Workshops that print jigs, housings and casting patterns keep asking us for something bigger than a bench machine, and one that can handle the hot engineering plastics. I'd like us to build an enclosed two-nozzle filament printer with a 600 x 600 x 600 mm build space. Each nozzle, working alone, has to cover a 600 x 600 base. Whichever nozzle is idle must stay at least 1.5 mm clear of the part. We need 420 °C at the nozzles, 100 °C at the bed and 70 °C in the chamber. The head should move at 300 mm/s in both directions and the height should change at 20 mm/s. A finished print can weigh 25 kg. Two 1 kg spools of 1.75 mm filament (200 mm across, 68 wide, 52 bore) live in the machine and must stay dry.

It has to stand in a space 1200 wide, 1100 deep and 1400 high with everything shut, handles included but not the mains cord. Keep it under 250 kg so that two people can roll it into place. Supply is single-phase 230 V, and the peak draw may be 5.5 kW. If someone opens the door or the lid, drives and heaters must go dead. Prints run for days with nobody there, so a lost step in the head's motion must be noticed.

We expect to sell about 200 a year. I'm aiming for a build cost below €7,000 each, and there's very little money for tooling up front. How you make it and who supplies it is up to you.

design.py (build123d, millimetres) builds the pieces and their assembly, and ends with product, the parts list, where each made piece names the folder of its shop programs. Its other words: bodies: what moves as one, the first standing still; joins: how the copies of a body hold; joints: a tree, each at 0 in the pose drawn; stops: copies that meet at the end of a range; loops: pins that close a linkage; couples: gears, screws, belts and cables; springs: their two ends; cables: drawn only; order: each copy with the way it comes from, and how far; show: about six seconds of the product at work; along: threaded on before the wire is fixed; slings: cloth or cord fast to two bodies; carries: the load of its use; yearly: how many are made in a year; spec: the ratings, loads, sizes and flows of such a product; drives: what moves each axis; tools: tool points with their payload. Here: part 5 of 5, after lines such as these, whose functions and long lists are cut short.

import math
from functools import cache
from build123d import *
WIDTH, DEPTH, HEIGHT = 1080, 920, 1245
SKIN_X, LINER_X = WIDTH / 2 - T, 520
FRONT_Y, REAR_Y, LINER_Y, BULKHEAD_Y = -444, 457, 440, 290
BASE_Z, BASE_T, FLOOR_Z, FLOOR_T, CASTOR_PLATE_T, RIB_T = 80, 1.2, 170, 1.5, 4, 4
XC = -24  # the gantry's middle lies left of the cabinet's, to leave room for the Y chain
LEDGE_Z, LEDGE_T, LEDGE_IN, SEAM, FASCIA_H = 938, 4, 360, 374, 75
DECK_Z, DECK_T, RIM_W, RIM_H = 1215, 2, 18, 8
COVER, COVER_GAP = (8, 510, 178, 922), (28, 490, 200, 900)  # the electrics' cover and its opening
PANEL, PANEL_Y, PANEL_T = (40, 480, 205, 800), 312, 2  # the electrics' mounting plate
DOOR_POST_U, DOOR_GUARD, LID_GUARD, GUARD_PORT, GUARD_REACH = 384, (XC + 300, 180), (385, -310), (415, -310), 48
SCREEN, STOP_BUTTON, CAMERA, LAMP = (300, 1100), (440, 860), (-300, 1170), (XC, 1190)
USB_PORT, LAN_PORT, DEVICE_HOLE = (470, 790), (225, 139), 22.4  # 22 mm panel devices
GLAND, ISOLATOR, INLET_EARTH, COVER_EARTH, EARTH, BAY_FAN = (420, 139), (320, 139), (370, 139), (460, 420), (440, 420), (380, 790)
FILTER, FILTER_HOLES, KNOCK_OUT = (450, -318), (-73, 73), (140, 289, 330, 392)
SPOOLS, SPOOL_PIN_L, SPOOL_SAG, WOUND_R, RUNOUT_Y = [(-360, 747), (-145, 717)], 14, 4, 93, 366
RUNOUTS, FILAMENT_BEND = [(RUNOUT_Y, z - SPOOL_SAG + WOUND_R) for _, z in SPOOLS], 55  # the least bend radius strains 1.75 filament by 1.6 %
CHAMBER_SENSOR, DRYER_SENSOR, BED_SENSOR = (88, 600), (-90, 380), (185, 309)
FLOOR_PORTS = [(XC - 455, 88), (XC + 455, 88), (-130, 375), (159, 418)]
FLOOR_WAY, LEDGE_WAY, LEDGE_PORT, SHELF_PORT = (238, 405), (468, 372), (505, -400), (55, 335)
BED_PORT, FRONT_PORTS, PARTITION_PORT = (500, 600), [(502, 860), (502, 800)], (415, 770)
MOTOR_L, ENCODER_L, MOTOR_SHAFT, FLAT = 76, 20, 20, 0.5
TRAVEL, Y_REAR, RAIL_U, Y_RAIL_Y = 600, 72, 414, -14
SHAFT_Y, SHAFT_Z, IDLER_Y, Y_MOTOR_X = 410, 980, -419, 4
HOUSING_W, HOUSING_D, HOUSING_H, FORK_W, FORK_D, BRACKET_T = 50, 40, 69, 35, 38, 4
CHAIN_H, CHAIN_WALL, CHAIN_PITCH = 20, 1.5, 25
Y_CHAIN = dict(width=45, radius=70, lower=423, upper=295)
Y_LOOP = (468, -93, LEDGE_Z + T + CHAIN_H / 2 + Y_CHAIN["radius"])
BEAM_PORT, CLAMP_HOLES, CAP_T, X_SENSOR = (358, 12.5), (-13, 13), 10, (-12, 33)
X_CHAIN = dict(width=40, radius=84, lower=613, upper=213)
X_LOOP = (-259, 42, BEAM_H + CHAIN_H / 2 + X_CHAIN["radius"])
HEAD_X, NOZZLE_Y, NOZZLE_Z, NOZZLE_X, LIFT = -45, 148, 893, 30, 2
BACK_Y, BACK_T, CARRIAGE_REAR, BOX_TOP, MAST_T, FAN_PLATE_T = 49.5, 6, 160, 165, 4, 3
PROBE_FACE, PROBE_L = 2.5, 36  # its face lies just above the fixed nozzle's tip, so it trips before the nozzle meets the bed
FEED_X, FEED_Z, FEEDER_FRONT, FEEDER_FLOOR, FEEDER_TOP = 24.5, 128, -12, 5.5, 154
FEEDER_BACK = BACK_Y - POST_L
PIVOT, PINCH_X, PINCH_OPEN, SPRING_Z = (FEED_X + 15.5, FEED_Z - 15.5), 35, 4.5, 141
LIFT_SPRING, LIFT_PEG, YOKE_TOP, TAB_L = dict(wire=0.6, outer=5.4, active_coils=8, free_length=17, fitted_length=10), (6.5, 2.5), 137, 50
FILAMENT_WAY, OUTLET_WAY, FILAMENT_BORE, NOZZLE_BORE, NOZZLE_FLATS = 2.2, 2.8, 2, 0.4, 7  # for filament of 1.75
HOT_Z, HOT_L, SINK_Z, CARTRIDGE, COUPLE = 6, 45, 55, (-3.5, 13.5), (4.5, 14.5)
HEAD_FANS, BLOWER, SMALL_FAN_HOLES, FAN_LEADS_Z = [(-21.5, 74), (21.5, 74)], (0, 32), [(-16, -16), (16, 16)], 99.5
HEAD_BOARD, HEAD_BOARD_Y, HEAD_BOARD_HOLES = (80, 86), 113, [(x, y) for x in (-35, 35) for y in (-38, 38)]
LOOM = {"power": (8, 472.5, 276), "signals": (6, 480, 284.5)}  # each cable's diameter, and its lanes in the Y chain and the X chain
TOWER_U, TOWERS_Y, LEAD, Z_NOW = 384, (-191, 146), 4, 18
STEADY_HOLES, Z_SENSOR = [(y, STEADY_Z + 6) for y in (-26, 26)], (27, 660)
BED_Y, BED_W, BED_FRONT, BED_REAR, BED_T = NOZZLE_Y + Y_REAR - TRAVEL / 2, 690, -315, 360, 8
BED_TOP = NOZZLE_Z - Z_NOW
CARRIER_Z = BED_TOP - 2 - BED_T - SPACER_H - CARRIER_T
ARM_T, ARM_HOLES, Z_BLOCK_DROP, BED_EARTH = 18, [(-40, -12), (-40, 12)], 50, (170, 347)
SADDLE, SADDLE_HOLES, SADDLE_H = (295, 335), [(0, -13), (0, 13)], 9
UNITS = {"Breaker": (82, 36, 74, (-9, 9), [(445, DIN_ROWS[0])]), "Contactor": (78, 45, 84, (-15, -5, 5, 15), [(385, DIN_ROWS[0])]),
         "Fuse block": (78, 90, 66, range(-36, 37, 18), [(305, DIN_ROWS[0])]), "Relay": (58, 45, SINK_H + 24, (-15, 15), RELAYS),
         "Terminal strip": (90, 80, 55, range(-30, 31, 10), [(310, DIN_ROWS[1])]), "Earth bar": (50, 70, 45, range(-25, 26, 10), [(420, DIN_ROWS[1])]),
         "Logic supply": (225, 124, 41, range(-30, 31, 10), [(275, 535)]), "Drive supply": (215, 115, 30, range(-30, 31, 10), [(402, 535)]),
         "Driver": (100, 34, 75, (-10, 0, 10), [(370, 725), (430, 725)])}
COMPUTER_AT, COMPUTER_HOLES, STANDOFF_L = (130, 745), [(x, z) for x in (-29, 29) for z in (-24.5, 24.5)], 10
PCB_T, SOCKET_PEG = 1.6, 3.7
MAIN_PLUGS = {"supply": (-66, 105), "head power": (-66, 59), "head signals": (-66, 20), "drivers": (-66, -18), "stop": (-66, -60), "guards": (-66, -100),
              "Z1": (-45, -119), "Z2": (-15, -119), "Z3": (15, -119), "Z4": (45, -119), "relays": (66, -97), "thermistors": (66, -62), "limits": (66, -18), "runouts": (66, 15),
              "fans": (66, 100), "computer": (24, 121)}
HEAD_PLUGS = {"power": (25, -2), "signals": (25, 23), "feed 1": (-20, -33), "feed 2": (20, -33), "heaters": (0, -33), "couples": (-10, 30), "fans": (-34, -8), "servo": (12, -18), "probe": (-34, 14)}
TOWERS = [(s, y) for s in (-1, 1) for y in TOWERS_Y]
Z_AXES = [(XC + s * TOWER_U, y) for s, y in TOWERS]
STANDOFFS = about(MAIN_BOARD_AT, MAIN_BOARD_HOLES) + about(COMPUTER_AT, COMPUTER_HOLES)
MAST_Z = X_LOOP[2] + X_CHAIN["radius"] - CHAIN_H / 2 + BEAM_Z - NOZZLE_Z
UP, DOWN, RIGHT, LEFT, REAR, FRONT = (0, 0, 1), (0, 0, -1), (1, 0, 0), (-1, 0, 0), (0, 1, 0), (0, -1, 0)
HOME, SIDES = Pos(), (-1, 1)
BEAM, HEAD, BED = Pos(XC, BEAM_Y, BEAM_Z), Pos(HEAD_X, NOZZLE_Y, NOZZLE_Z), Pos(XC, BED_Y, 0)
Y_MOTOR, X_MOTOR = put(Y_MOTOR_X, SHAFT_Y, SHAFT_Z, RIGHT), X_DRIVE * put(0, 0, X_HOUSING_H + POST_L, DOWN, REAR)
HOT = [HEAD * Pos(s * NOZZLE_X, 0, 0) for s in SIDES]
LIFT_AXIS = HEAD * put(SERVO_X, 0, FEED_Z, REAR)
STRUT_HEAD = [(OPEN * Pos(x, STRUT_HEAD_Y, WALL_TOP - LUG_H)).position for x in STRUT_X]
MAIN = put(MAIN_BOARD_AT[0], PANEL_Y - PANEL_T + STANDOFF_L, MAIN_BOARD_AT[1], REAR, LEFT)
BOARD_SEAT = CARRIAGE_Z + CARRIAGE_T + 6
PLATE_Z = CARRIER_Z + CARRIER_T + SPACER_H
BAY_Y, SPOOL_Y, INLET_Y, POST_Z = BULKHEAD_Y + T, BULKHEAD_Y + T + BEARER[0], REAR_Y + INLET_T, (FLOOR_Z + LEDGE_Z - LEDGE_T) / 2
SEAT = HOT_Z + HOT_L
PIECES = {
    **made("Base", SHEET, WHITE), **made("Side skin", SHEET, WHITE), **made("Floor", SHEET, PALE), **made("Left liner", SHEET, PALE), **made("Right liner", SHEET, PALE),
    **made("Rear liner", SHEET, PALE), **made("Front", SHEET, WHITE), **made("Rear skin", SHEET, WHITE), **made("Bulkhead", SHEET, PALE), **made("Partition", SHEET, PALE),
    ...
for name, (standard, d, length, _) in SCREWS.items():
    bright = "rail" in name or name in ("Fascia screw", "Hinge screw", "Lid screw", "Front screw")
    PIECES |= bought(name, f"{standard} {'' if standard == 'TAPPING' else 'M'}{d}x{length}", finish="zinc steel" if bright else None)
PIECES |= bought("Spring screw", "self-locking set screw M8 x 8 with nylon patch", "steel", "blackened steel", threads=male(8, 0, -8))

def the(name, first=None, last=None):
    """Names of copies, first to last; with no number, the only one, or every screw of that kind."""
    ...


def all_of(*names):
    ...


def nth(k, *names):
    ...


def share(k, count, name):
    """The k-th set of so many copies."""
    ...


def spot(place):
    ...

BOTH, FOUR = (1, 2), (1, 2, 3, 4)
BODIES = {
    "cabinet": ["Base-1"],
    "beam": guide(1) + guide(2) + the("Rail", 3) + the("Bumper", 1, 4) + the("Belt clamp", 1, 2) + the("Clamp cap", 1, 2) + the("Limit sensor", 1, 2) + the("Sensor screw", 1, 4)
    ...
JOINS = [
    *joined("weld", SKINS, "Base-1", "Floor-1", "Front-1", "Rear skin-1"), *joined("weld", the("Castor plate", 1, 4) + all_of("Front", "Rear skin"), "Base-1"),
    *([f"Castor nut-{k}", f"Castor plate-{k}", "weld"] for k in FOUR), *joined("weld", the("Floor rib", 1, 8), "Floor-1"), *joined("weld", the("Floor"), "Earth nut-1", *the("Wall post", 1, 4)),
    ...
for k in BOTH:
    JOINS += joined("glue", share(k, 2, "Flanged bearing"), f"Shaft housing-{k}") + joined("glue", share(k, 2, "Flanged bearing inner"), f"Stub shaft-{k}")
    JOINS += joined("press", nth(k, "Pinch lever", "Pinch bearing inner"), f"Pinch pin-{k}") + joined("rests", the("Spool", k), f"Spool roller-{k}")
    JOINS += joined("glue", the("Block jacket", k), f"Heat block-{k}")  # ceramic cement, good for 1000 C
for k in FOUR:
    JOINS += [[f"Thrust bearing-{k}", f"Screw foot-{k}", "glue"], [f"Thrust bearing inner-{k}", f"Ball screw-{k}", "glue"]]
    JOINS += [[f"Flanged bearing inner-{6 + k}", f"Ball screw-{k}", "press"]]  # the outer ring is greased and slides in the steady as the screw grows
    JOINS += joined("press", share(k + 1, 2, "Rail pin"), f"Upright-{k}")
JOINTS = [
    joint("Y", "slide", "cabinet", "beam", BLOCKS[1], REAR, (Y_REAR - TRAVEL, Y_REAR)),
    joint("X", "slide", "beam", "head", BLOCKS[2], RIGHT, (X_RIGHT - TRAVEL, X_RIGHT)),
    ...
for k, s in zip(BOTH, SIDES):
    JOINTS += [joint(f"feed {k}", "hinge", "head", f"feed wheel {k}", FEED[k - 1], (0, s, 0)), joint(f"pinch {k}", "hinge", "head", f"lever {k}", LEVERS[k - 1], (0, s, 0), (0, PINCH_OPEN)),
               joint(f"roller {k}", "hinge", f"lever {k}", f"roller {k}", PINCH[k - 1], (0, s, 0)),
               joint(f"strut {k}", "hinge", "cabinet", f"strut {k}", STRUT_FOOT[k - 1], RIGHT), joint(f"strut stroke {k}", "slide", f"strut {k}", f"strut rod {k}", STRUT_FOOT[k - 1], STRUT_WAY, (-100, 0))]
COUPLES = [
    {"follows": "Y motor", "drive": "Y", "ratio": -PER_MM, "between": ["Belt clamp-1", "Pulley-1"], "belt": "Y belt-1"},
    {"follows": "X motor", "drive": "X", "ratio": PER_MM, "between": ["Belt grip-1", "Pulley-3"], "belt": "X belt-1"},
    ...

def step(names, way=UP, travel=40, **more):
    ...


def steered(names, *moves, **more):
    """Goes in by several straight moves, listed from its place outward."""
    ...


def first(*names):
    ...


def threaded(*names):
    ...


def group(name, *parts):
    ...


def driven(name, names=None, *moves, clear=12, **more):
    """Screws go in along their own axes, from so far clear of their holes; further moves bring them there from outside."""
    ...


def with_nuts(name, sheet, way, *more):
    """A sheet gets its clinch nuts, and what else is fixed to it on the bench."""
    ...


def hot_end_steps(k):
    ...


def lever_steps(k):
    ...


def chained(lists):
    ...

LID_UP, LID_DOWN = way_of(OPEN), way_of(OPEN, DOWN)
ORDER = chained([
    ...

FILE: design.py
    driven("Lift rail screw", the("Lift rail screw", 2), aside={"Lift block-1": [0, 0, 18]}), *chained(hot_end_steps(k) for k in BOTH),
    group("feeder", first("Feeder body-1"), step("Cam pin-1", REAR, 12), *(step(nth(k, "Feed motor", "Feed motor shaft"), REAR) for k in BOTH), driven("Feed motor screw"), step(the("Feed wheel", 1, 2), FRONT, 25),
          driven("Wheel set screw"), *chained(lever_steps(k) for k in BOTH), step(the("Tube fitting", 1, 2), UP, 10)),
    step(the("Post", 5, 7), FRONT, 80), step("@feeder", FRONT, 80), driven("Feeder screw", clear=60),
    group("yoke", first("Lift yoke-1"), step("Lift spring-1", UP, 10)), step("@yoke", FRONT), driven("Yoke screw", clear=50), driven("Spring peg"),
    group("servo", first("Servo holder-1"), step(all_of("Servo", "Servo spline"), REAR), driven("Servo screw"), step("Eccentric-1", REAR, 12), driven("Cam set screw")), step("@servo", FRONT), driven("Servo holder screw"),
    group("fans", first("Fan plate-1"), step("Cable bush-3", FRONT), step(the("Sink fan", 1, 2) + the("Blower"), FRONT, 15), driven("Fan screw"), step("Air duct-1", FRONT, 30), driven("Duct screw")),
    step("@fans", FRONT), driven("Fan plate screw"), step("Shroud-1", FRONT, 60), *(driven("Shroud screw", share(k, 2, "Shroud screw"), (RIGHT, 80 * s)) for k, s in zip(BOTH, SIDES)),
    step(the("Board spacer", 1, 4)), step("Head board-1"), driven("Head board screw"), step("Board box-1"), driven("Box screw"), step("Chain mast-1", REAR, 70), driven("Mast screw"),
    threaded("Y chain-1", "X chain-1"), driven("Chain screw"), steered(the("Chain nut", 1, 2), (DOWN, 10), (REAR, 60)), step("Loom clamp-1"), driven("Loom screw"),
    steered("Shelf insulation-1", (DOWN, 50), (REAR, 180)), steered("Partition insulation-1", (RIGHT, COVER_GAP[0]), (REAR, 180)), step("Bay insulation-1", REAR, 180),
    step("Toothed washer-1"), step("Earth lug-1"), driven("Earth screw", the("Earth screw", 1), (REAR, 100), clear=50),
    with_nuts("panel", "Mounting plate-1", FRONT, step(the("Standoff", 1, len(STANDOFFS)), FRONT, 25), step(the("Top-hat rail", 1, 2) + the("Driver", 1, 2), REAR), driven("Unit screw", clear=90),
              step(all_of("Logic supply", "Drive supply"), REAR), driven("Supply screw"), step(all_of("Main board", "Computer"), REAR), driven("Board screw"),
              step(the("Relay sink", 1, 3), LEFT, 200), step(all_of("Fuse block", "Contactor", "Breaker", "Terminal strip", "Earth bar"), RIGHT, 230),
              step(the("Relay", 1, 3), REAR), driven("Relay screw", clear=30)),
    step("@panel", REAR, 180), driven("Panel screw", clear=150),
    group("inlet", first("Inlet plate-1"), step(all_of("Earth stud", "Main switch", "Network socket", "Cable gland"), REAR, 60), step(the("Panel nut", 3, 4) + the("Gland nut") + the("Toothed washer", 3), FRONT, 55),
          step("Earth lug-3", FRONT, 15), step("Stud nut-1", FRONT, 15)), step("@inlet", REAR, 60), driven("Inlet screw"),
    steered("Front insulation-1", (REAR, 20), (UP, 250)), step(all_of("Touch screen", "Stop button", "USB socket"), FRONT), driven("Screen screw"), steered(the("Panel nut", 1, 2), (REAR, 60), (DOWN, 40), (LEFT, 200)),
    step(all_of("Camera", "Lamp"), REAR), driven("Front screw"), *(step(nth(k, "Spool axle", "Spool roller"), REAR, 180) for k in BOTH), steered(the("Spool", 1, 2), (UP, SPOOL_SAG), (REAR, 180)),
    with_nuts("top", "Deck-1", REAR, step(all_of("Top", "Rim") + the("Strut lug", 1, 2)), step("Top insulation-1", DOWN), step(["Guard switch-2", "Cable bush-4"]), driven("Switch screw", the("Switch screw", 3, 4))),
    step("@top", UP, 50), driven("Top screw"),
    group("lid", first("Lid-1"), step("Rim-2", LID_DOWN), step(the("Lid lug", 1, 2), LID_DOWN), step(all_of("Lid pane", "Handle"), LID_UP),
          *(step(nth(k, "Lid hinge base", "Lid hinge leaf"), LID_UP) for k in BOTH), driven("Lid screw"), step("Guard magnet-1", LID_DOWN), driven("Magnet screw", the("Magnet screw", 1, 2))),
    step("@lid", UP, 60), driven("Hinge screw", the("Hinge screw", 1, 4), clear=300),
    *(step(nth(k, "Gas spring", "Gas spring rod", "Gas spring eye") + the("Gas spring eye", 2 + k), FRONT, 350) for k in BOTH),
    *(steered(the("Strut pin", k) + the("Strut pin", 2 + k), (RIGHT, -60 * s), (FRONT, 350)) for k, s in zip(BOTH, SIDES)), step("Lid seal-1", LID_DOWN, 15),
    group("door", first("Door-1"), step(all_of("Door pane", "Door seal") + the("Guard magnet", 2), REAR), step("Handle-2", FRONT),
          *(step(nth(k, "Door hinge base", "Door hinge leaf"), FRONT) for k in BOTH), driven("Door screw"), driven("Magnet screw", the("Magnet screw", 3, 4))),
    step("@door", FRONT), driven("Hinge screw", the("Hinge screw", 5, 8)),
    group("rear cover", first("Rear cover-1"), step("Earth stud-2", REAR, 15), step(["Bay fan-1", "Toothed washer-4"], FRONT), step("Earth lug-4", FRONT, 15), step("Stud nut-2", FRONT, 15), driven("Bay fan screw")),
    step("@rear cover", REAR), driven("Cover screw"),
    group("hatch", first("Dryer hatch-1"), step("Hatch seal-1", FRONT), step("Handle-3", REAR), *(step(nth(k, "Door hinge base", "Door hinge leaf"), REAR) for k in (3, 4)), driven("Hatch screw")),
    step("@hatch", REAR), driven("Hinge screw", the("Hinge screw", 9, 12)),
])


# ================================================================ cables
def on(body, *corners, frame=HOME):
    """Corners (x, y, z) or (x, y, z, bend radius) of a cable on one body."""
    return [(body, (frame * Pos(*c[:3])).position, c[3] if len(c) > 3 else 0) for c in corners]


def fixed(*corners):
    return on("cabinet", *corners)


def cable(d, *legs, finish="black rubber"):
    """Straight runs between the corners, and bends of three diameters' radius or more; two bends share the run between them."""
    corners, through = chained(legs), []
    runs = [b[1] - a[1] for a, b in zip(corners, corners[1:])]
    wanted = [0, *((corner[2] or 3.3 * d) * math.tan(math.radians(a.get_angle(b)) / 2) for corner, a, b in zip(corners[1:], runs, runs[1:])), 0]
    for k, (body, p, _) in enumerate(corners):
        back, ahead = runs[max(k - 1, 0)].normalized(), runs[min(k, len(runs) - 1)].normalized()
        reach = wanted[k] * min(1, *(runs[j].length / (wanted[j] + wanted[j + 1]) for j in (k - 1, k))) if wanted[k] > 0.1 else 0
        for point, way in ((p - back * reach, back), (p + ahead * reach, ahead)):
            if not through or (point - Vector(through[-1][1])).length > 0.3:
                through.append([body, spot(point), spot(way)])
    return {"d": d, "finish": finish, "through": through}


def terminal(name, end, across=0, k=1):
    length, _, height, _, spots = UNITS[name]
    return spots[k - 1][0] + across, PANEL_Y + height, spots[k - 1][1] + end * (length / 2 - 6)


def plug(name, along=0):
    """A socket of the main board; those at its sides stand upright."""
    x, y = MAIN_PLUGS[name]
    return tuple((MAIN * Pos(*((x, y + along) if abs(x) > 60 else (x + along, y)), PCB_T)).position)


def port(k, aside=0):
    return COMPUTER_AT[0] - 45 + aside, MAIN.position.Y + 16, COMPUTER_AT[1] + 18 * k + aside


def arch(a, b, y):
    """From one terminal to another, in the plane y."""
    return fixed(a, (a[0], y, a[2]), (b[0], y, b[2]), b)

def riser(end, x, y):
    """From a terminal to the upright lane at x, y."""
    return fixed(end, (end[0], y, end[2]), (x, y, end[2]))


def under_floor(end, dx, dy, z):
    x, y = FLOOR_WAY[0] + dx, FLOOR_WAY[1] + dy
    return riser(end, x, y) + fixed((x, y, z))


def to_heater(end, k, dx, dy, aside):
    (x, y), z = FLOOR_PORTS[k], 112 + 9 * k
    start = (x + aside, y - 30) if k < 2 else (x - 45, y + aside)
    hole = (x + aside, y) if k < 2 else (x, y + aside)
    lane = [(FLOOR_WAY[0] + dx, y, z)] if k < 2 else []
    return under_floor(end, dx, dy, z) + fixed(*lane, (*hole, z), (*hole, FLOOR_Z + 35), (*start, FLOOR_Z + 35))


def to_front(end, dx, dz, y, k=0):
    """Through the bulkhead, and forward under the right ledge."""
    x, z = FRONT_PORTS[k][0] + dx, FRONT_PORTS[k][1] + dz
    return riser(end, x, y) + fixed((x, y, z), (x, BULKHEAD_Y - 20, z))


def to_device(end, dx, dz, y, k, device, turn):
    """On to the back of a device in the front."""
    x, z = FRONT_PORTS[k][0] + dx, FRONT_PORTS[k][1] + dz
    return to_front(end, dx, dz, y, k) + fixed((x, turn, z), (device[0], turn - 45, device[1]), (device[0], FRONT_Y + 35, device[1]))


def above_ledge(end, dx, dz, y, top):
    """On through the ledge, and up the front corner."""
    x, lane = LEDGE_PORT[0] + dx, LEDGE_PORT[1] + dz
    return to_front(end, dx, dz, y) + fixed((x, lane, FRONT_PORTS[0][1] + dz), (x, lane, LEDGE_Z + 30), (x, FRONT_Y + 10, LEDGE_Z + 90), (x, FRONT_Y + 10, top))


def to_bed(lane, dz, *ends):
    """Through the gland in the bulkhead, in a hanging loop to the carrier's saddle, and up to the plate."""
    (x, z), y, run = BED_PORT, BED_Y + SADDLE[1] + lane, CARRIER_Z - 3.4
    return fixed((x, y, z + dz), (x, y, z - 100, 45), (x - 120, y, z - 100, 45)) + on("bed", (x - 120, y, run, 40), (XC + SADDLE[0] - 55, y, run)) + on("bed", *ends, frame=BED)


def y_chain(x, lane=LEDGE_WAY[1], radius=0, outward=0):
    (_, y, z), r = Y_LOOP, Y_CHAIN["radius"] + outward
    return fixed((x, lane, z - r, radius), (x, y - r, z - r, r), (x, y - r, z + r, r)) + on("beam", (x, y + Y_CHAIN["upper"] - 10, z + r))


def both_chains(x, y, *entry):
    """From one chain to the other in a single slanted bend, behind the X motor."""
    (bend, _, z), r = (BEAM * Pos(*X_LOOP)).position, X_CHAIN["radius"]
    return (y_chain(x, *entry) + on("beam", (x, y, CHAIN_TOP, FILAMENT_BEND), (355, y, z - r, FILAMENT_BEND), (bend - r, y, z - r, r), (bend - r, y, z + r, r))
            + on("head", (bend + X_CHAIN["upper"] - 55, y, z + r)))


def socket(name, along=0):
    x, y = HEAD_PLUGS[name]
    return x + along * (abs(x) < 30), HEAD_BOARD_Y + y + along * (abs(x) > 30), BOARD_SEAT + PCB_T


def mouth(name, along=0):
    """A socket that lies flat at the head board's front edge."""
    return HEAD_PLUGS[name][0] + along, HEAD_BOARD_Y - HEAD_BOARD[1] / 2, MOUTH_Z


def head_lead(d, body, start, y, x, end, finish="black rubber"):
    """Up between the feed motors at y, under the board box's hood at x, and down on an upright socket."""
    return cable(d, on(body, *start, frame=HEAD), on("head", (0, y, start[-1][2]), (0, y, 156), (x, 58, 156), (*end[:2], 160), end, frame=HEAD), finish=finish)


def filament_tube(k, x, y, *arc):
    """A PTFE tube from a runout sensor to its feeder; it runs in a black sleeve as far as the X chain's end."""
    z, lane = RUNOUTS[k][1], LEDGE_WAY[1] + 20
    sleeved = fixed((-10, RUNOUT_Y, z), *((*c, z, FILAMENT_BEND) for c in ((90, RUNOUT_Y), (x - 110, lane), (x, lane)))) + both_chains(x, y, lane, FILAMENT_BEND)
    return cable(6, sleeved), cable(6, sleeved[-1:], on("head", *arc, (SIDES[k] * NOZZLE_X, 0, FEEDER_TOP + 4), frame=HEAD), finish="white plastic")


def fan_leads(k, x, z):
    """Both wires of a fan: through the fan plate, under the feeder and up between its motors."""
    return [head_lead(1.1, "head", [(x, y, z), (x, y, FAN_LEADS_Z + 0.6 * s), *([(1.3 * k, y, FAN_LEADS_Z + 0.6 * s)] if k else []), (1.3 * k, -5 + 0.6 * s, FAN_LEADS_Z + 0.6 * s), (1.3 * k, -5 + 0.6 * s, 53 - 0.6 * s)],
                      30.5 + 2.4 * k + 0.6 * s, 2.4 * k + 0.6 * s - 20, socket("fans", 4 * k + s), finish) for s, y, finish in ((-1, -20, "black rubber"), (1, -21.5, "#c0281e plastic"))]


MAINS, NEUTRAL, EARTH_WIRE, GLASS_BRAID = "#6b4a2b plastic", "#3c6fb0 plastic", "#8fb02c plastic", "black glass fibre"
LOOM_Z, CHAIN_TOP, MOUTH_Z, LUG_Z = MAST_Z + CHAIN_H / 2, Y_LOOP[2] + Y_CHAIN["radius"], BOARD_SEAT + PCB_T + 4, FLOOR_Z + 3
X_MOTOR_PLUG, Y_MOTOR_PLUG = (X_MOTOR * Pos(0, 32.5, -MOTOR_L - 3)).position, (Y_MOTOR * Pos(0, 34.5, -MOTOR_L - 9.5)).position
# Rails
#   230 V 24 A   cord > main switch > breaker 32 A > the contactor's input terminal > fuse 6 A > logic supply
#                contactor > comb busbar > fuses 4, 16, 10 and 2 A > drive supply and the three relays; Relay-2 has a wire to each chamber heater's terminal
#                each load's cable starts on the terminal strip, with its fused live, and the neutral that comes from the breaker
#   earth        cord > earth bar > one wire each to the terminal strip (supplies and heaters), the cabinet's floor, the bed plate, the inlet plate and the rear cover
#   48 V 7 A     drive supply > X and Y drivers (6 A each; the motors take 4 A)
#   24 V 25 A    logic supply > main board (fuse 15 A) > stop relay (16 A) > Z and feeder drivers, each cartridge (fuse 5 A) and the brakes (1.1 A);
#                ahead of the relay, fuses of 1.1 A each for the stop loop and limit sensors, for lamp, filter and bay fan, and for the head's fans, probe and amplifiers
#   5 V 5 A      the main board's converter > computer > screen and camera; fuses of 1.1 A for the servo, and for runout sensors and driver inputs
# Loads and inputs
#   X, Y motors and encoders   Driver-2 through the Y chain, Driver-1 through the shelf; step, direction, alarm and index on the socket "drivers"
#   Z motors and brakes        four drivers of 2 A and one brake switch on the main board, sockets Z1 to Z4, under the floor
#   head                       its drivers and switches lie on the main board, in room air; "head power" (feeders 1.2 A, cartridges 3.3 A) and "head signals" (fans, servo, probe,
#                              temperatures) run through both chains to the head board, which only gathers the plugs and amplifies the thermocouples
#   bed, chamber, dryer        Relay-1, -2, -3; their thermistors go to the socket "thermistors"; each heater has its own thermostat and thermal fuse
#   hot ends' cut-out          the controller can drop the stop relay; at 450 C, or on a broken lead, a comparator drops it without the controller
#   limits, runouts            sockets "limits" (X both ends, Y, Z) and "runouts"; X and Y sensors trip 20 before the travel's end, and home is the encoder's next index pulse
#   stop loop                  the stop button and both guard switches lie in series in the coils of contactor and stop relay: every drive and heater goes dead, and the brakes close
#   print jobs                 USB socket in the front, network socket at the rear > computer
# Each cable is drawn as one jacket; those from the terminal strip hold live, neutral and earth, those for motors their coils, encoder or brake
CABLES = [
    cable(13, fixed((GLAND[0], 760, 7), (GLAND[0], 610, 7), (GLAND[0], 540, GLAND[1]), (GLAND[0], 350, GLAND[1]), (ISOLATOR[0], 350, ISOLATOR[1]), (ISOLATOR[0], INLET_Y - 50, ISOLATOR[1]))),
    cable(4, under_floor(terminal("Earth bar", -1, -15), 17, 0, 155), fixed((GLAND[0] - 30, FLOOR_WAY[1], 155), (GLAND[0] - 5, FLOOR_WAY[1], GLAND[1] + 4)), finish=EARTH_WIRE),
    cable(4, under_floor(terminal("Earth bar", -1, -25), 15, -8, 154), fixed(*((INLET_EARTH[0], y, z) for y, z in ((FLOOR_WAY[1] - 8, 160), (REAR_Y - 3, 160), (REAR_Y - 3, INLET_EARTH[1] + 5.5)))), finish=EARTH_WIRE),
    cable(4, riser(terminal("Earth bar", -1, -5), 0, 404)[:2], fixed((415, 404, LUG_Z), (EARTH[0] - 4.6, EARTH[1] - 3, LUG_Z)), finish=EARTH_WIRE),
    cable(4, arch(terminal("Earth bar", 1, -25), terminal("Terminal strip", 1, 30), 382), finish=EARTH_WIRE),
    cable(4, riser(terminal("Earth bar", 1, 5), 0, 440)[:2], fixed((425, 440, 520), (COVER_EARTH[0], REAR_Y - 3, 520), (COVER_EARTH[0], REAR_Y - 3, COVER_EARTH[1] + 5.5)), finish=EARTH_WIRE),
    cable(4, riser(terminal("Earth bar", 1, 25), BED_PORT[0], 375), fixed((BED_PORT[0], 335, 440), (BED_PORT[0], 335, BED_PORT[1] - 5)),
          to_bed(5.8, -5, *((x, BED_EARTH[1], PLATE_Z - 3) for x in (205, BED_EARTH[0] + 5.5))), finish=EARTH_WIRE),
    cable(8, riser(terminal("Breaker", -1, 9), 0, FLOOR_WAY[1] + 13)[:2], fixed(*((x, FLOOR_WAY[1] + 13, z) for x, z in ((FLOOR_WAY[0] + 11, 198), (FLOOR_WAY[0] + 11, ISOLATOR[1]), (ISOLATOR[0] - 11, ISOLATOR[1])))), finish=MAINS),
    cable(5, arch(terminal("Breaker", 1, -9), terminal("Contactor", 1, 5), 438), finish=MAINS),
    cable(5, arch(terminal("Breaker", 1, 9), terminal("Terminal strip", -1, 30), 446), finish=NEUTRAL),
    cable(5, arch(terminal("Contactor", 1, 5), terminal("Fuse block", -1, 36), 428), finish=MAINS),
    cable(5, arch(terminal("Contactor", -1, 5), terminal("Fuse block", -1, 18), 440), finish=MAINS),
    *(cable(3.5, arch(terminal("Fuse block", 1, 18 * k), terminal("Terminal strip", -1, 10 * k), 392), finish=MAINS) for k in BOTH),
    *(cable(3.5, arch(terminal("Fuse block", 1, 18 - 18 * k), terminal("Relay", 1, 15, k), 450 - 6 * k), finish=MAINS) for k in (1, 2, 3)),
    *(cable(3.5, arch(terminal("Relay", 1, -15, k), terminal("Terminal strip", -1, way), 425), finish=MAINS) for k, way in enumerate((-30, -20, 0), 1)),
    cable(3.5, arch(terminal("Relay", 1, -15, 2), terminal("Terminal strip", -1, -10), 430), finish=MAINS),
    cable(6, arch(terminal("Terminal strip", 1, 20), terminal("Logic supply", -1, -10), 390), finish=MAINS),
    cable(6, arch(terminal("Terminal strip", 1, 10), terminal("Drive supply", -1, -20), 400), finish=MAINS),
    cable(7, riser(terminal("Terminal strip", 1, -30), BED_PORT[0], 420), fixed((BED_PORT[0], 345, 480), (BED_PORT[0], 345, BED_PORT[1] + 0.5)),
          to_bed(0, 0.5, *((x, y, PLATE_Z - 4) for x, y in ((180, SADDLE[1]), (130, SADDLE[1]), (130, 300)))), finish=MAINS),
    cable(3, riser(plug("thermistors", -5), BED_PORT[0], 357), fixed((BED_PORT[0], 357, BED_PORT[1] + 5.5)),
          to_bed(-5.5, 5.5, *((x, y, PLATE_Z - 2) for x, y in ((212, SADDLE[1] - 5.5), (BED_SENSOR[0], SADDLE[1] - 5.5), (BED_SENSOR[0], BED_SENSOR[1] + 5))))),
    cable(6, to_heater(terminal("Terminal strip", 1, -10), 0, -15, 2, -3), finish=MAINS), cable(6, to_heater(terminal("Terminal strip", 1, -20), 1, 2, -5, 0), finish=MAINS),
    cable(6, to_heater(terminal("Terminal strip", 1), 2, 7, 4, -3), finish=MAINS),
    cable(3, to_heater(plug("thermistors"), 0, -10, 12, 4)[:-1], fixed(*((2 - LINER_X, CHAMBER_SENSOR[0], z) for z in (FLOOR_Z + 90, CHAMBER_SENSOR[1] - 20)))),
    cable(3, to_heater(plug("thermistors", 5), 2, -3, 12, 4)[:-1], fixed(*((DRYER_SENSOR[0], BAY_Y + 2, z) for z in (FLOOR_Z + 130, DRYER_SENSOR[1] - 20)))),
    *(cable(3, arch(plug("relays", 2.5 * k - 5), terminal("Relay", -1, -15, k), 417 - 4 * k)) for k in (1, 2, 3)),
    cable(7, arch(terminal("Logic supply", 1, -10), plug("supply"), 380)),
    *(cable(6, arch(terminal("Drive supply", 1, 30 * s), terminal("Driver", -1, 10, k), 412)) for k, s in zip(BOTH, SIDES)),
    *(cable(4, arch(plug("drivers", 5 * s), terminal("Driver", -1, -10, k), 412 + 6 * k)) for k, s in zip(BOTH, SIDES)),
    cable(3, arch(plug("stop", 2.5), terminal("Contactor", 1, -15), 414)),
    cable(4, to_device(plug("stop", -2.5), -4, 0, 370, 0, STOP_BUTTON, -330)),
    cable(2.5, to_front(plug("guards", -2.5), -0.3, -0.5, 388), fixed(*((FRONT_PORTS[0][0] - 0.3, -396, z) for z in (FRONT_PORTS[0][1] - 0.5, 185)), (325, -396, 185), (310, FRONT_Y + 7, 185), (DOOR_GUARD[0] + 13, FRONT_Y + 7, 185))),
    cable(2.5, above_ledge(plug("guards", 2.5), 6.4, -0.5, 393, DECK_Z - 15), fixed((GUARD_PORT[0], FRONT_Y + 10, DECK_Z - 15), (*GUARD_PORT, DECK_Z - 15), (*GUARD_PORT, DECK_Z + 9), (LID_GUARD[0] + 13, GUARD_PORT[1], DECK_Z + 9))),
    cable(5, arch(plug("computer"), (COMPUTER_AT[0], MAIN.position.Y + PCB_T, COMPUTER_AT[1] - 24), 350)),
    cable(5, above_ledge(port(1, -3), 3, 3, 398, 1130), fixed((450, FRONT_Y + 26, 1130), (SCREEN[0], FRONT_Y + 26, SCREEN[1]), (SCREEN[0], FRONT_Y, SCREEN[1]))),
    cable(4, above_ledge(port(1, 3), 3, -3.5, 406, CAMERA[1]), fixed((CAMERA[0] + 18, FRONT_Y + 10, CAMERA[1]))),
    cable(4, to_device(port(0), 3, 3, 402, 1, USB_PORT, -340)),
    cable(5, riser(port(-1), *FLOOR_PORTS[3]), fixed((*FLOOR_PORTS[3], LAN_PORT[1]), (LAN_PORT[0] - 11, INLET_Y - 29, LAN_PORT[1]))),
    cable(3, above_ledge(plug("fans", -5), -2.5, 5, 376, LAMP[1]), fixed((LAMP[0] + 200, FRONT_Y + 10, LAMP[1]))),
    cable(3, riser(plug("fans"), 300, 400), fixed((300, 400, BAY_FAN[1] - 30), (300, REAR_Y - 12, BAY_FAN[1]), (BAY_FAN[0] - 60, REAR_Y - 12, BAY_FAN[1]))),
    cable(3, to_front(plug("fans", 5), 2, -4.5, 358, 1), fixed(*((FRONT_PORTS[1][0] + 2, FILTER[1], z) for z in (FRONT_PORTS[1][1] - 4.5, 340)), (FILTER[0] + 35, FILTER[1], 340))),
    *(cable(3, fixed((-14, y + 17, z), (-14, lane, z), (-14, lane, PARTITION_PORT[1]), (plug("runouts")[0], lane, PARTITION_PORT[1])), riser(plug("runouts", 2.5 * s), 0, lane)[1::-1])
      for s, lane, (y, z) in zip(SIDES, (PARTITION_PORT[0] + 2, PARTITION_PORT[0] - 2), RUNOUTS)),
    *(cable(5, under_floor(plug(f"Z{k + 1}"), dx, dy, 93), fixed((FLOOR_WAY[0] + dx, y, 93), (x - TOWERS[k][0] * 27, y, 93)))
      for k, ((x, y), (dx, dy)) in enumerate(zip(Z_AXES, ((-8, -14), (-15, -9), (0, -16), (8, -14))))),
    cable(3, to_front(plug("limits", -4), -2.5, -4.8, 364), fixed((FRONT_PORTS[0][0] - 2.5, 250, 855), (414, 230, FLOOR_Z + Z_SENSOR[1]), (414, TOWERS_Y[1] + Z_SENSOR[0] + 7, FLOOR_Z + Z_SENSOR[1]))),
    cable(3, riser(plug("limits", -1), 477, 386), fixed((477, 386, 980), (430, SHAFT_Y - 26, LEDGE_Z + HOUSING_H - 5), (XC + RAIL_U + 11, SHAFT_Y - 26, LEDGE_Z + HOUSING_H - 5))),
    cable(7, riser(terminal("Driver", 1), 0, 415)[:2], fixed((terminal("Driver", 1)[0], 415, 875), (SHELF_PORT[0], 415, 875), (*SHELF_PORT, 875), (*SHELF_PORT, SHAFT_Z), (Y_MOTOR_PLUG.X, SHELF_PORT[1], SHAFT_Z), tuple(Y_MOTOR_PLUG))),
    cable(7, riser(terminal("Driver", 1, 0, 2), 0, 415)[:2], fixed((terminal("Driver", 1, 0, 2)[0], 415, 850), (451, LEDGE_WAY[1], 890)), y_chain(451),
          on("beam", (451, X_MOTOR_PLUG.Y, CHAIN_TOP), tuple(X_MOTOR_PLUG))),
    cable(3, riser(plug("limits", 2), 486.5, LEDGE_WAY[1] - 1.6), y_chain(486.5, LEDGE_WAY[1] - 1.6, 0, -1.6), on("beam", (486.5, 249, CHAIN_TOP - 1.6), (486.5, 249, 1020), (360, 249, 1020)),
          on("beam", *((s * BEAM_PORT[0], BEAM_PORT[1], z) for s, z in ((1, 48), (1, 10), (-1, 10), (-1, 46))), (-426, -20, 46), (-426, -32, 37), (-426, -45, 37), frame=BEAM)),
    cable(3, riser(plug("limits", 5), 486.5, LEDGE_WAY[1] + 1.6), y_chain(486.5, LEDGE_WAY[1] + 1.6, 0, 1.6), on("beam", (486.5, 252.2, CHAIN_TOP + 1.6), (486.5, 252.2, 1026), (374, 252.2, 1026)),
          on("beam", (398, -18, 54), (398, -30, 37), (398, -45, 37), frame=BEAM)),
    *(cable(d, riser(plug(f"head {name}"), x, LEDGE_WAY[1]), both_chains(x, y), on("head", (socket(name)[0] + 7, y - NOZZLE_Y, LOOM_Z, 35), (*socket(name)[:2], BOX_TOP + 30), socket(name), frame=HEAD))
      for name, (d, x, y) in LOOM.items()),
    *filament_tube(0, 458.5, 257, (-52, 109, 283, 60), (-14, 76, 283, 60), (-10, 22, 260, 60), (-NOZZLE_X, 0, 208, 60)),
    *filament_tube(1, 465, 264, (-45, 116, 284, 60), (8, 70, 284, 60), (33, 14, 266, 60), (NOZZLE_X, 0, 215, 60)),
    *(cable(1.75, fixed((x, y, z), (-20, y, z)), finish="white plastic") for (x, _), (y, z) in zip(SPOOLS, RUNOUTS)),
    *(cable(3, on("head", *((mouth(f"feed {k}")[0], y, z) for y, z in ((FEEDER_BACK + 33, 153), (51, 153), (62, MOUTH_Z))), mouth(f"feed {k}"), frame=HEAD)) for k in BOTH),
    *(cable(2.5, on(body, *((s * NOZZLE_X + CARTRIDGE[0], CARTRIDGE[1], z) for z in (SEAT, 62)), frame=HEAD),
            on("head", (0, 17 + 2 * s, 62), (0, 17 + 2 * s, 152), (5 * s, 44, 152), (1.5 * s, 60, MOUTH_Z), mouth("heaters", 1.5 * s), frame=HEAD), finish=GLASS_BRAID) for s, body in zip(SIDES, ("head", "right hot end"))),
    *(head_lead(1.6, body, [(s * NOZZLE_X + COUPLE[0], COUPLE[1], z) for z in (SEAT, 58)], 23.5 + s, s - 8, socket("couples", 3 * s), GLASS_BRAID) for s, body in zip(SIDES, ("head", "right hot end"))),
    *fan_leads(-1, -14, 94), *fan_leads(0, 0, 52), *fan_leads(1, 12, 94),
    head_lead(2, "head", [(-7, -7, FEED_Z - 6), (-7, -7, 48)], 36.5, 12, socket("servo")),
    cable(2.5, on("head", (0, 41, PROBE_FACE + PROBE_L), (0, 41, 156), (-13, 64, 156), (*socket("probe")[:2], 160), socket("probe"), frame=HEAD)),
]

product = {
    "name": "Enclosed two-nozzle filament printer with XY gantry, 600 x 600 x 600",
    "yearly": 200,
    "pieces": PIECES,
    "bodies": BODIES,
    "joins": JOINS,
    "joints": JOINTS,
    "stops": [{"joint": f"pinch {k}", "at": at, "between": pair} for k in BOTH for at, pair in ((0, nth(k, "Pinch bearing", "Feed wheel")), (PINCH_OPEN, [f"Pinch lever-{k}", "Feeder body-1"]))]
    + [{"joint": "nozzle lift", "at": -LIFT, "between": all_of("Lift holder", "Feeder body")}],
    "loops": [{"between": ["right hot end", "cam"], "type": "slot", "at": spot(LIFT_AXIS * Pos(LIFT, 0, 2.5)), "axis": list(REAR), "along": list(RIGHT)},
              *({"between": [f"strut rod {k}", "lid"], "at": spot(STRUT_HEAD[k - 1]), "axis": list(RIGHT)} for k in BOTH)],
    "couples": COUPLES,
    "slings": [["Y chain-1", "cabinet", "beam"], ["X chain-1", "beam", "head"]],
    "springs": [{"copy": f"Pinch spring-{k}", "from": [f"lever {k}", spot(HEAD * Pos(s * (PIVOT[0] - 1.5), 0, SPRING_Z))], "to": ["head", spot(HEAD * Pos(s * (PIVOT[0] + 7), 0, SPRING_Z))]} for k, s in zip(BOTH, SIDES)]
    + [{"copy": "Lift spring-1", "from": ["right hot end", spot(HEAD * Pos(*LIFT_PEG, YOKE_TOP))], "to": ["head", spot(HEAD * Pos(*LIFT_PEG, YOKE_TOP + LIFT_SPRING["fitted_length"]))]}],
    "drives": [
        {"joint": "Y", "by": all_of("Y motor", "Y motor shaft"), "rated": 94, "peak": 157, "speed": 300},  # 1.2 and 2 N m on a radius of 12.7
        {"joint": "X", "by": all_of("X motor", "X motor shaft"), "rated": 94, "peak": 157, "speed": 300},
        {"joint": "Z", "by": all_of("Z motor", "Z motor shaft"), "rated": 1700, "peak": 2540, "speed": 20, "brake": True},  # all four motors in step, 0.3 and 0.45 N m each on a lead of 4; "by" names one
        *({"joint": f"feed {k}", "by": nth(k, "Feed motor", "Feed motor shaft"), "rated": 0.2, "peak": 0.28, "speed": 180} for k in BOTH),  # 15 mm of filament a second
        {"joint": "nozzle change", "by": all_of("Servo", "Servo spline"), "rated": 0.1, "peak": 0.3, "speed": 400}],
    "tools": [{"on": "Nozzle-1", "at": spot(HOT[0]), "payload_kg": 0}, {"on": "Build sheet-1", "at": spot(BED * Pos(0, 0, BED_TOP)), "payload_kg": 25}],
    "carries": [{"on": ["Build sheet-1"], "newtons": 250}],
    "cables": CABLES,
    "order": ORDER,
    "show": [{"move": {"Z": Z_NOW - 2, "nozzle change": 90}, "seconds": 1}, {"move": {"X": 180, "Y": -60, "feed 1": 200}, "seconds": 0.8}, {"move": {"Y": -280, "feed 1": 400}, "seconds": 0.8},
             {"move": {"X": -160, "feed 1": 700}, "seconds": 1.1}, {"move": {"Y": -60, "feed 1": 900}, "seconds": 0.8}, {"move": {"Z": Z_NOW - 6, "nozzle change": -90}, "seconds": 0.4},
             {"move": {"X": 100, "Y": -200, "feed 2": 250}, "seconds": 0.9}, {"move": {"X": 0, "Y": 0, "Z": -330, "nozzle change": 0}, "seconds": 1.4}],
    "spec": {"size": [WIDTH, None, None], "grams": 200000,
             "volts": 230, "watts": 5500, "hot": {"Cartridge heater-1": 420, "Cartridge heater-2": 420, "Bed heater-1": 100, "Chamber heater-1": 80, "Chamber heater-2": 80, "Dryer heater-1": 80},  # at the heaters' outlets; the chamber is held at 70
             "flows": [{"of": "molten plastic", "in": spot(hot * Pos(0, 0, SINK_Z + 10)), "out": spot(hot * Pos(0, 0, 0.5)), "bore": NOZZLE_BORE} for hot in HOT]},
}
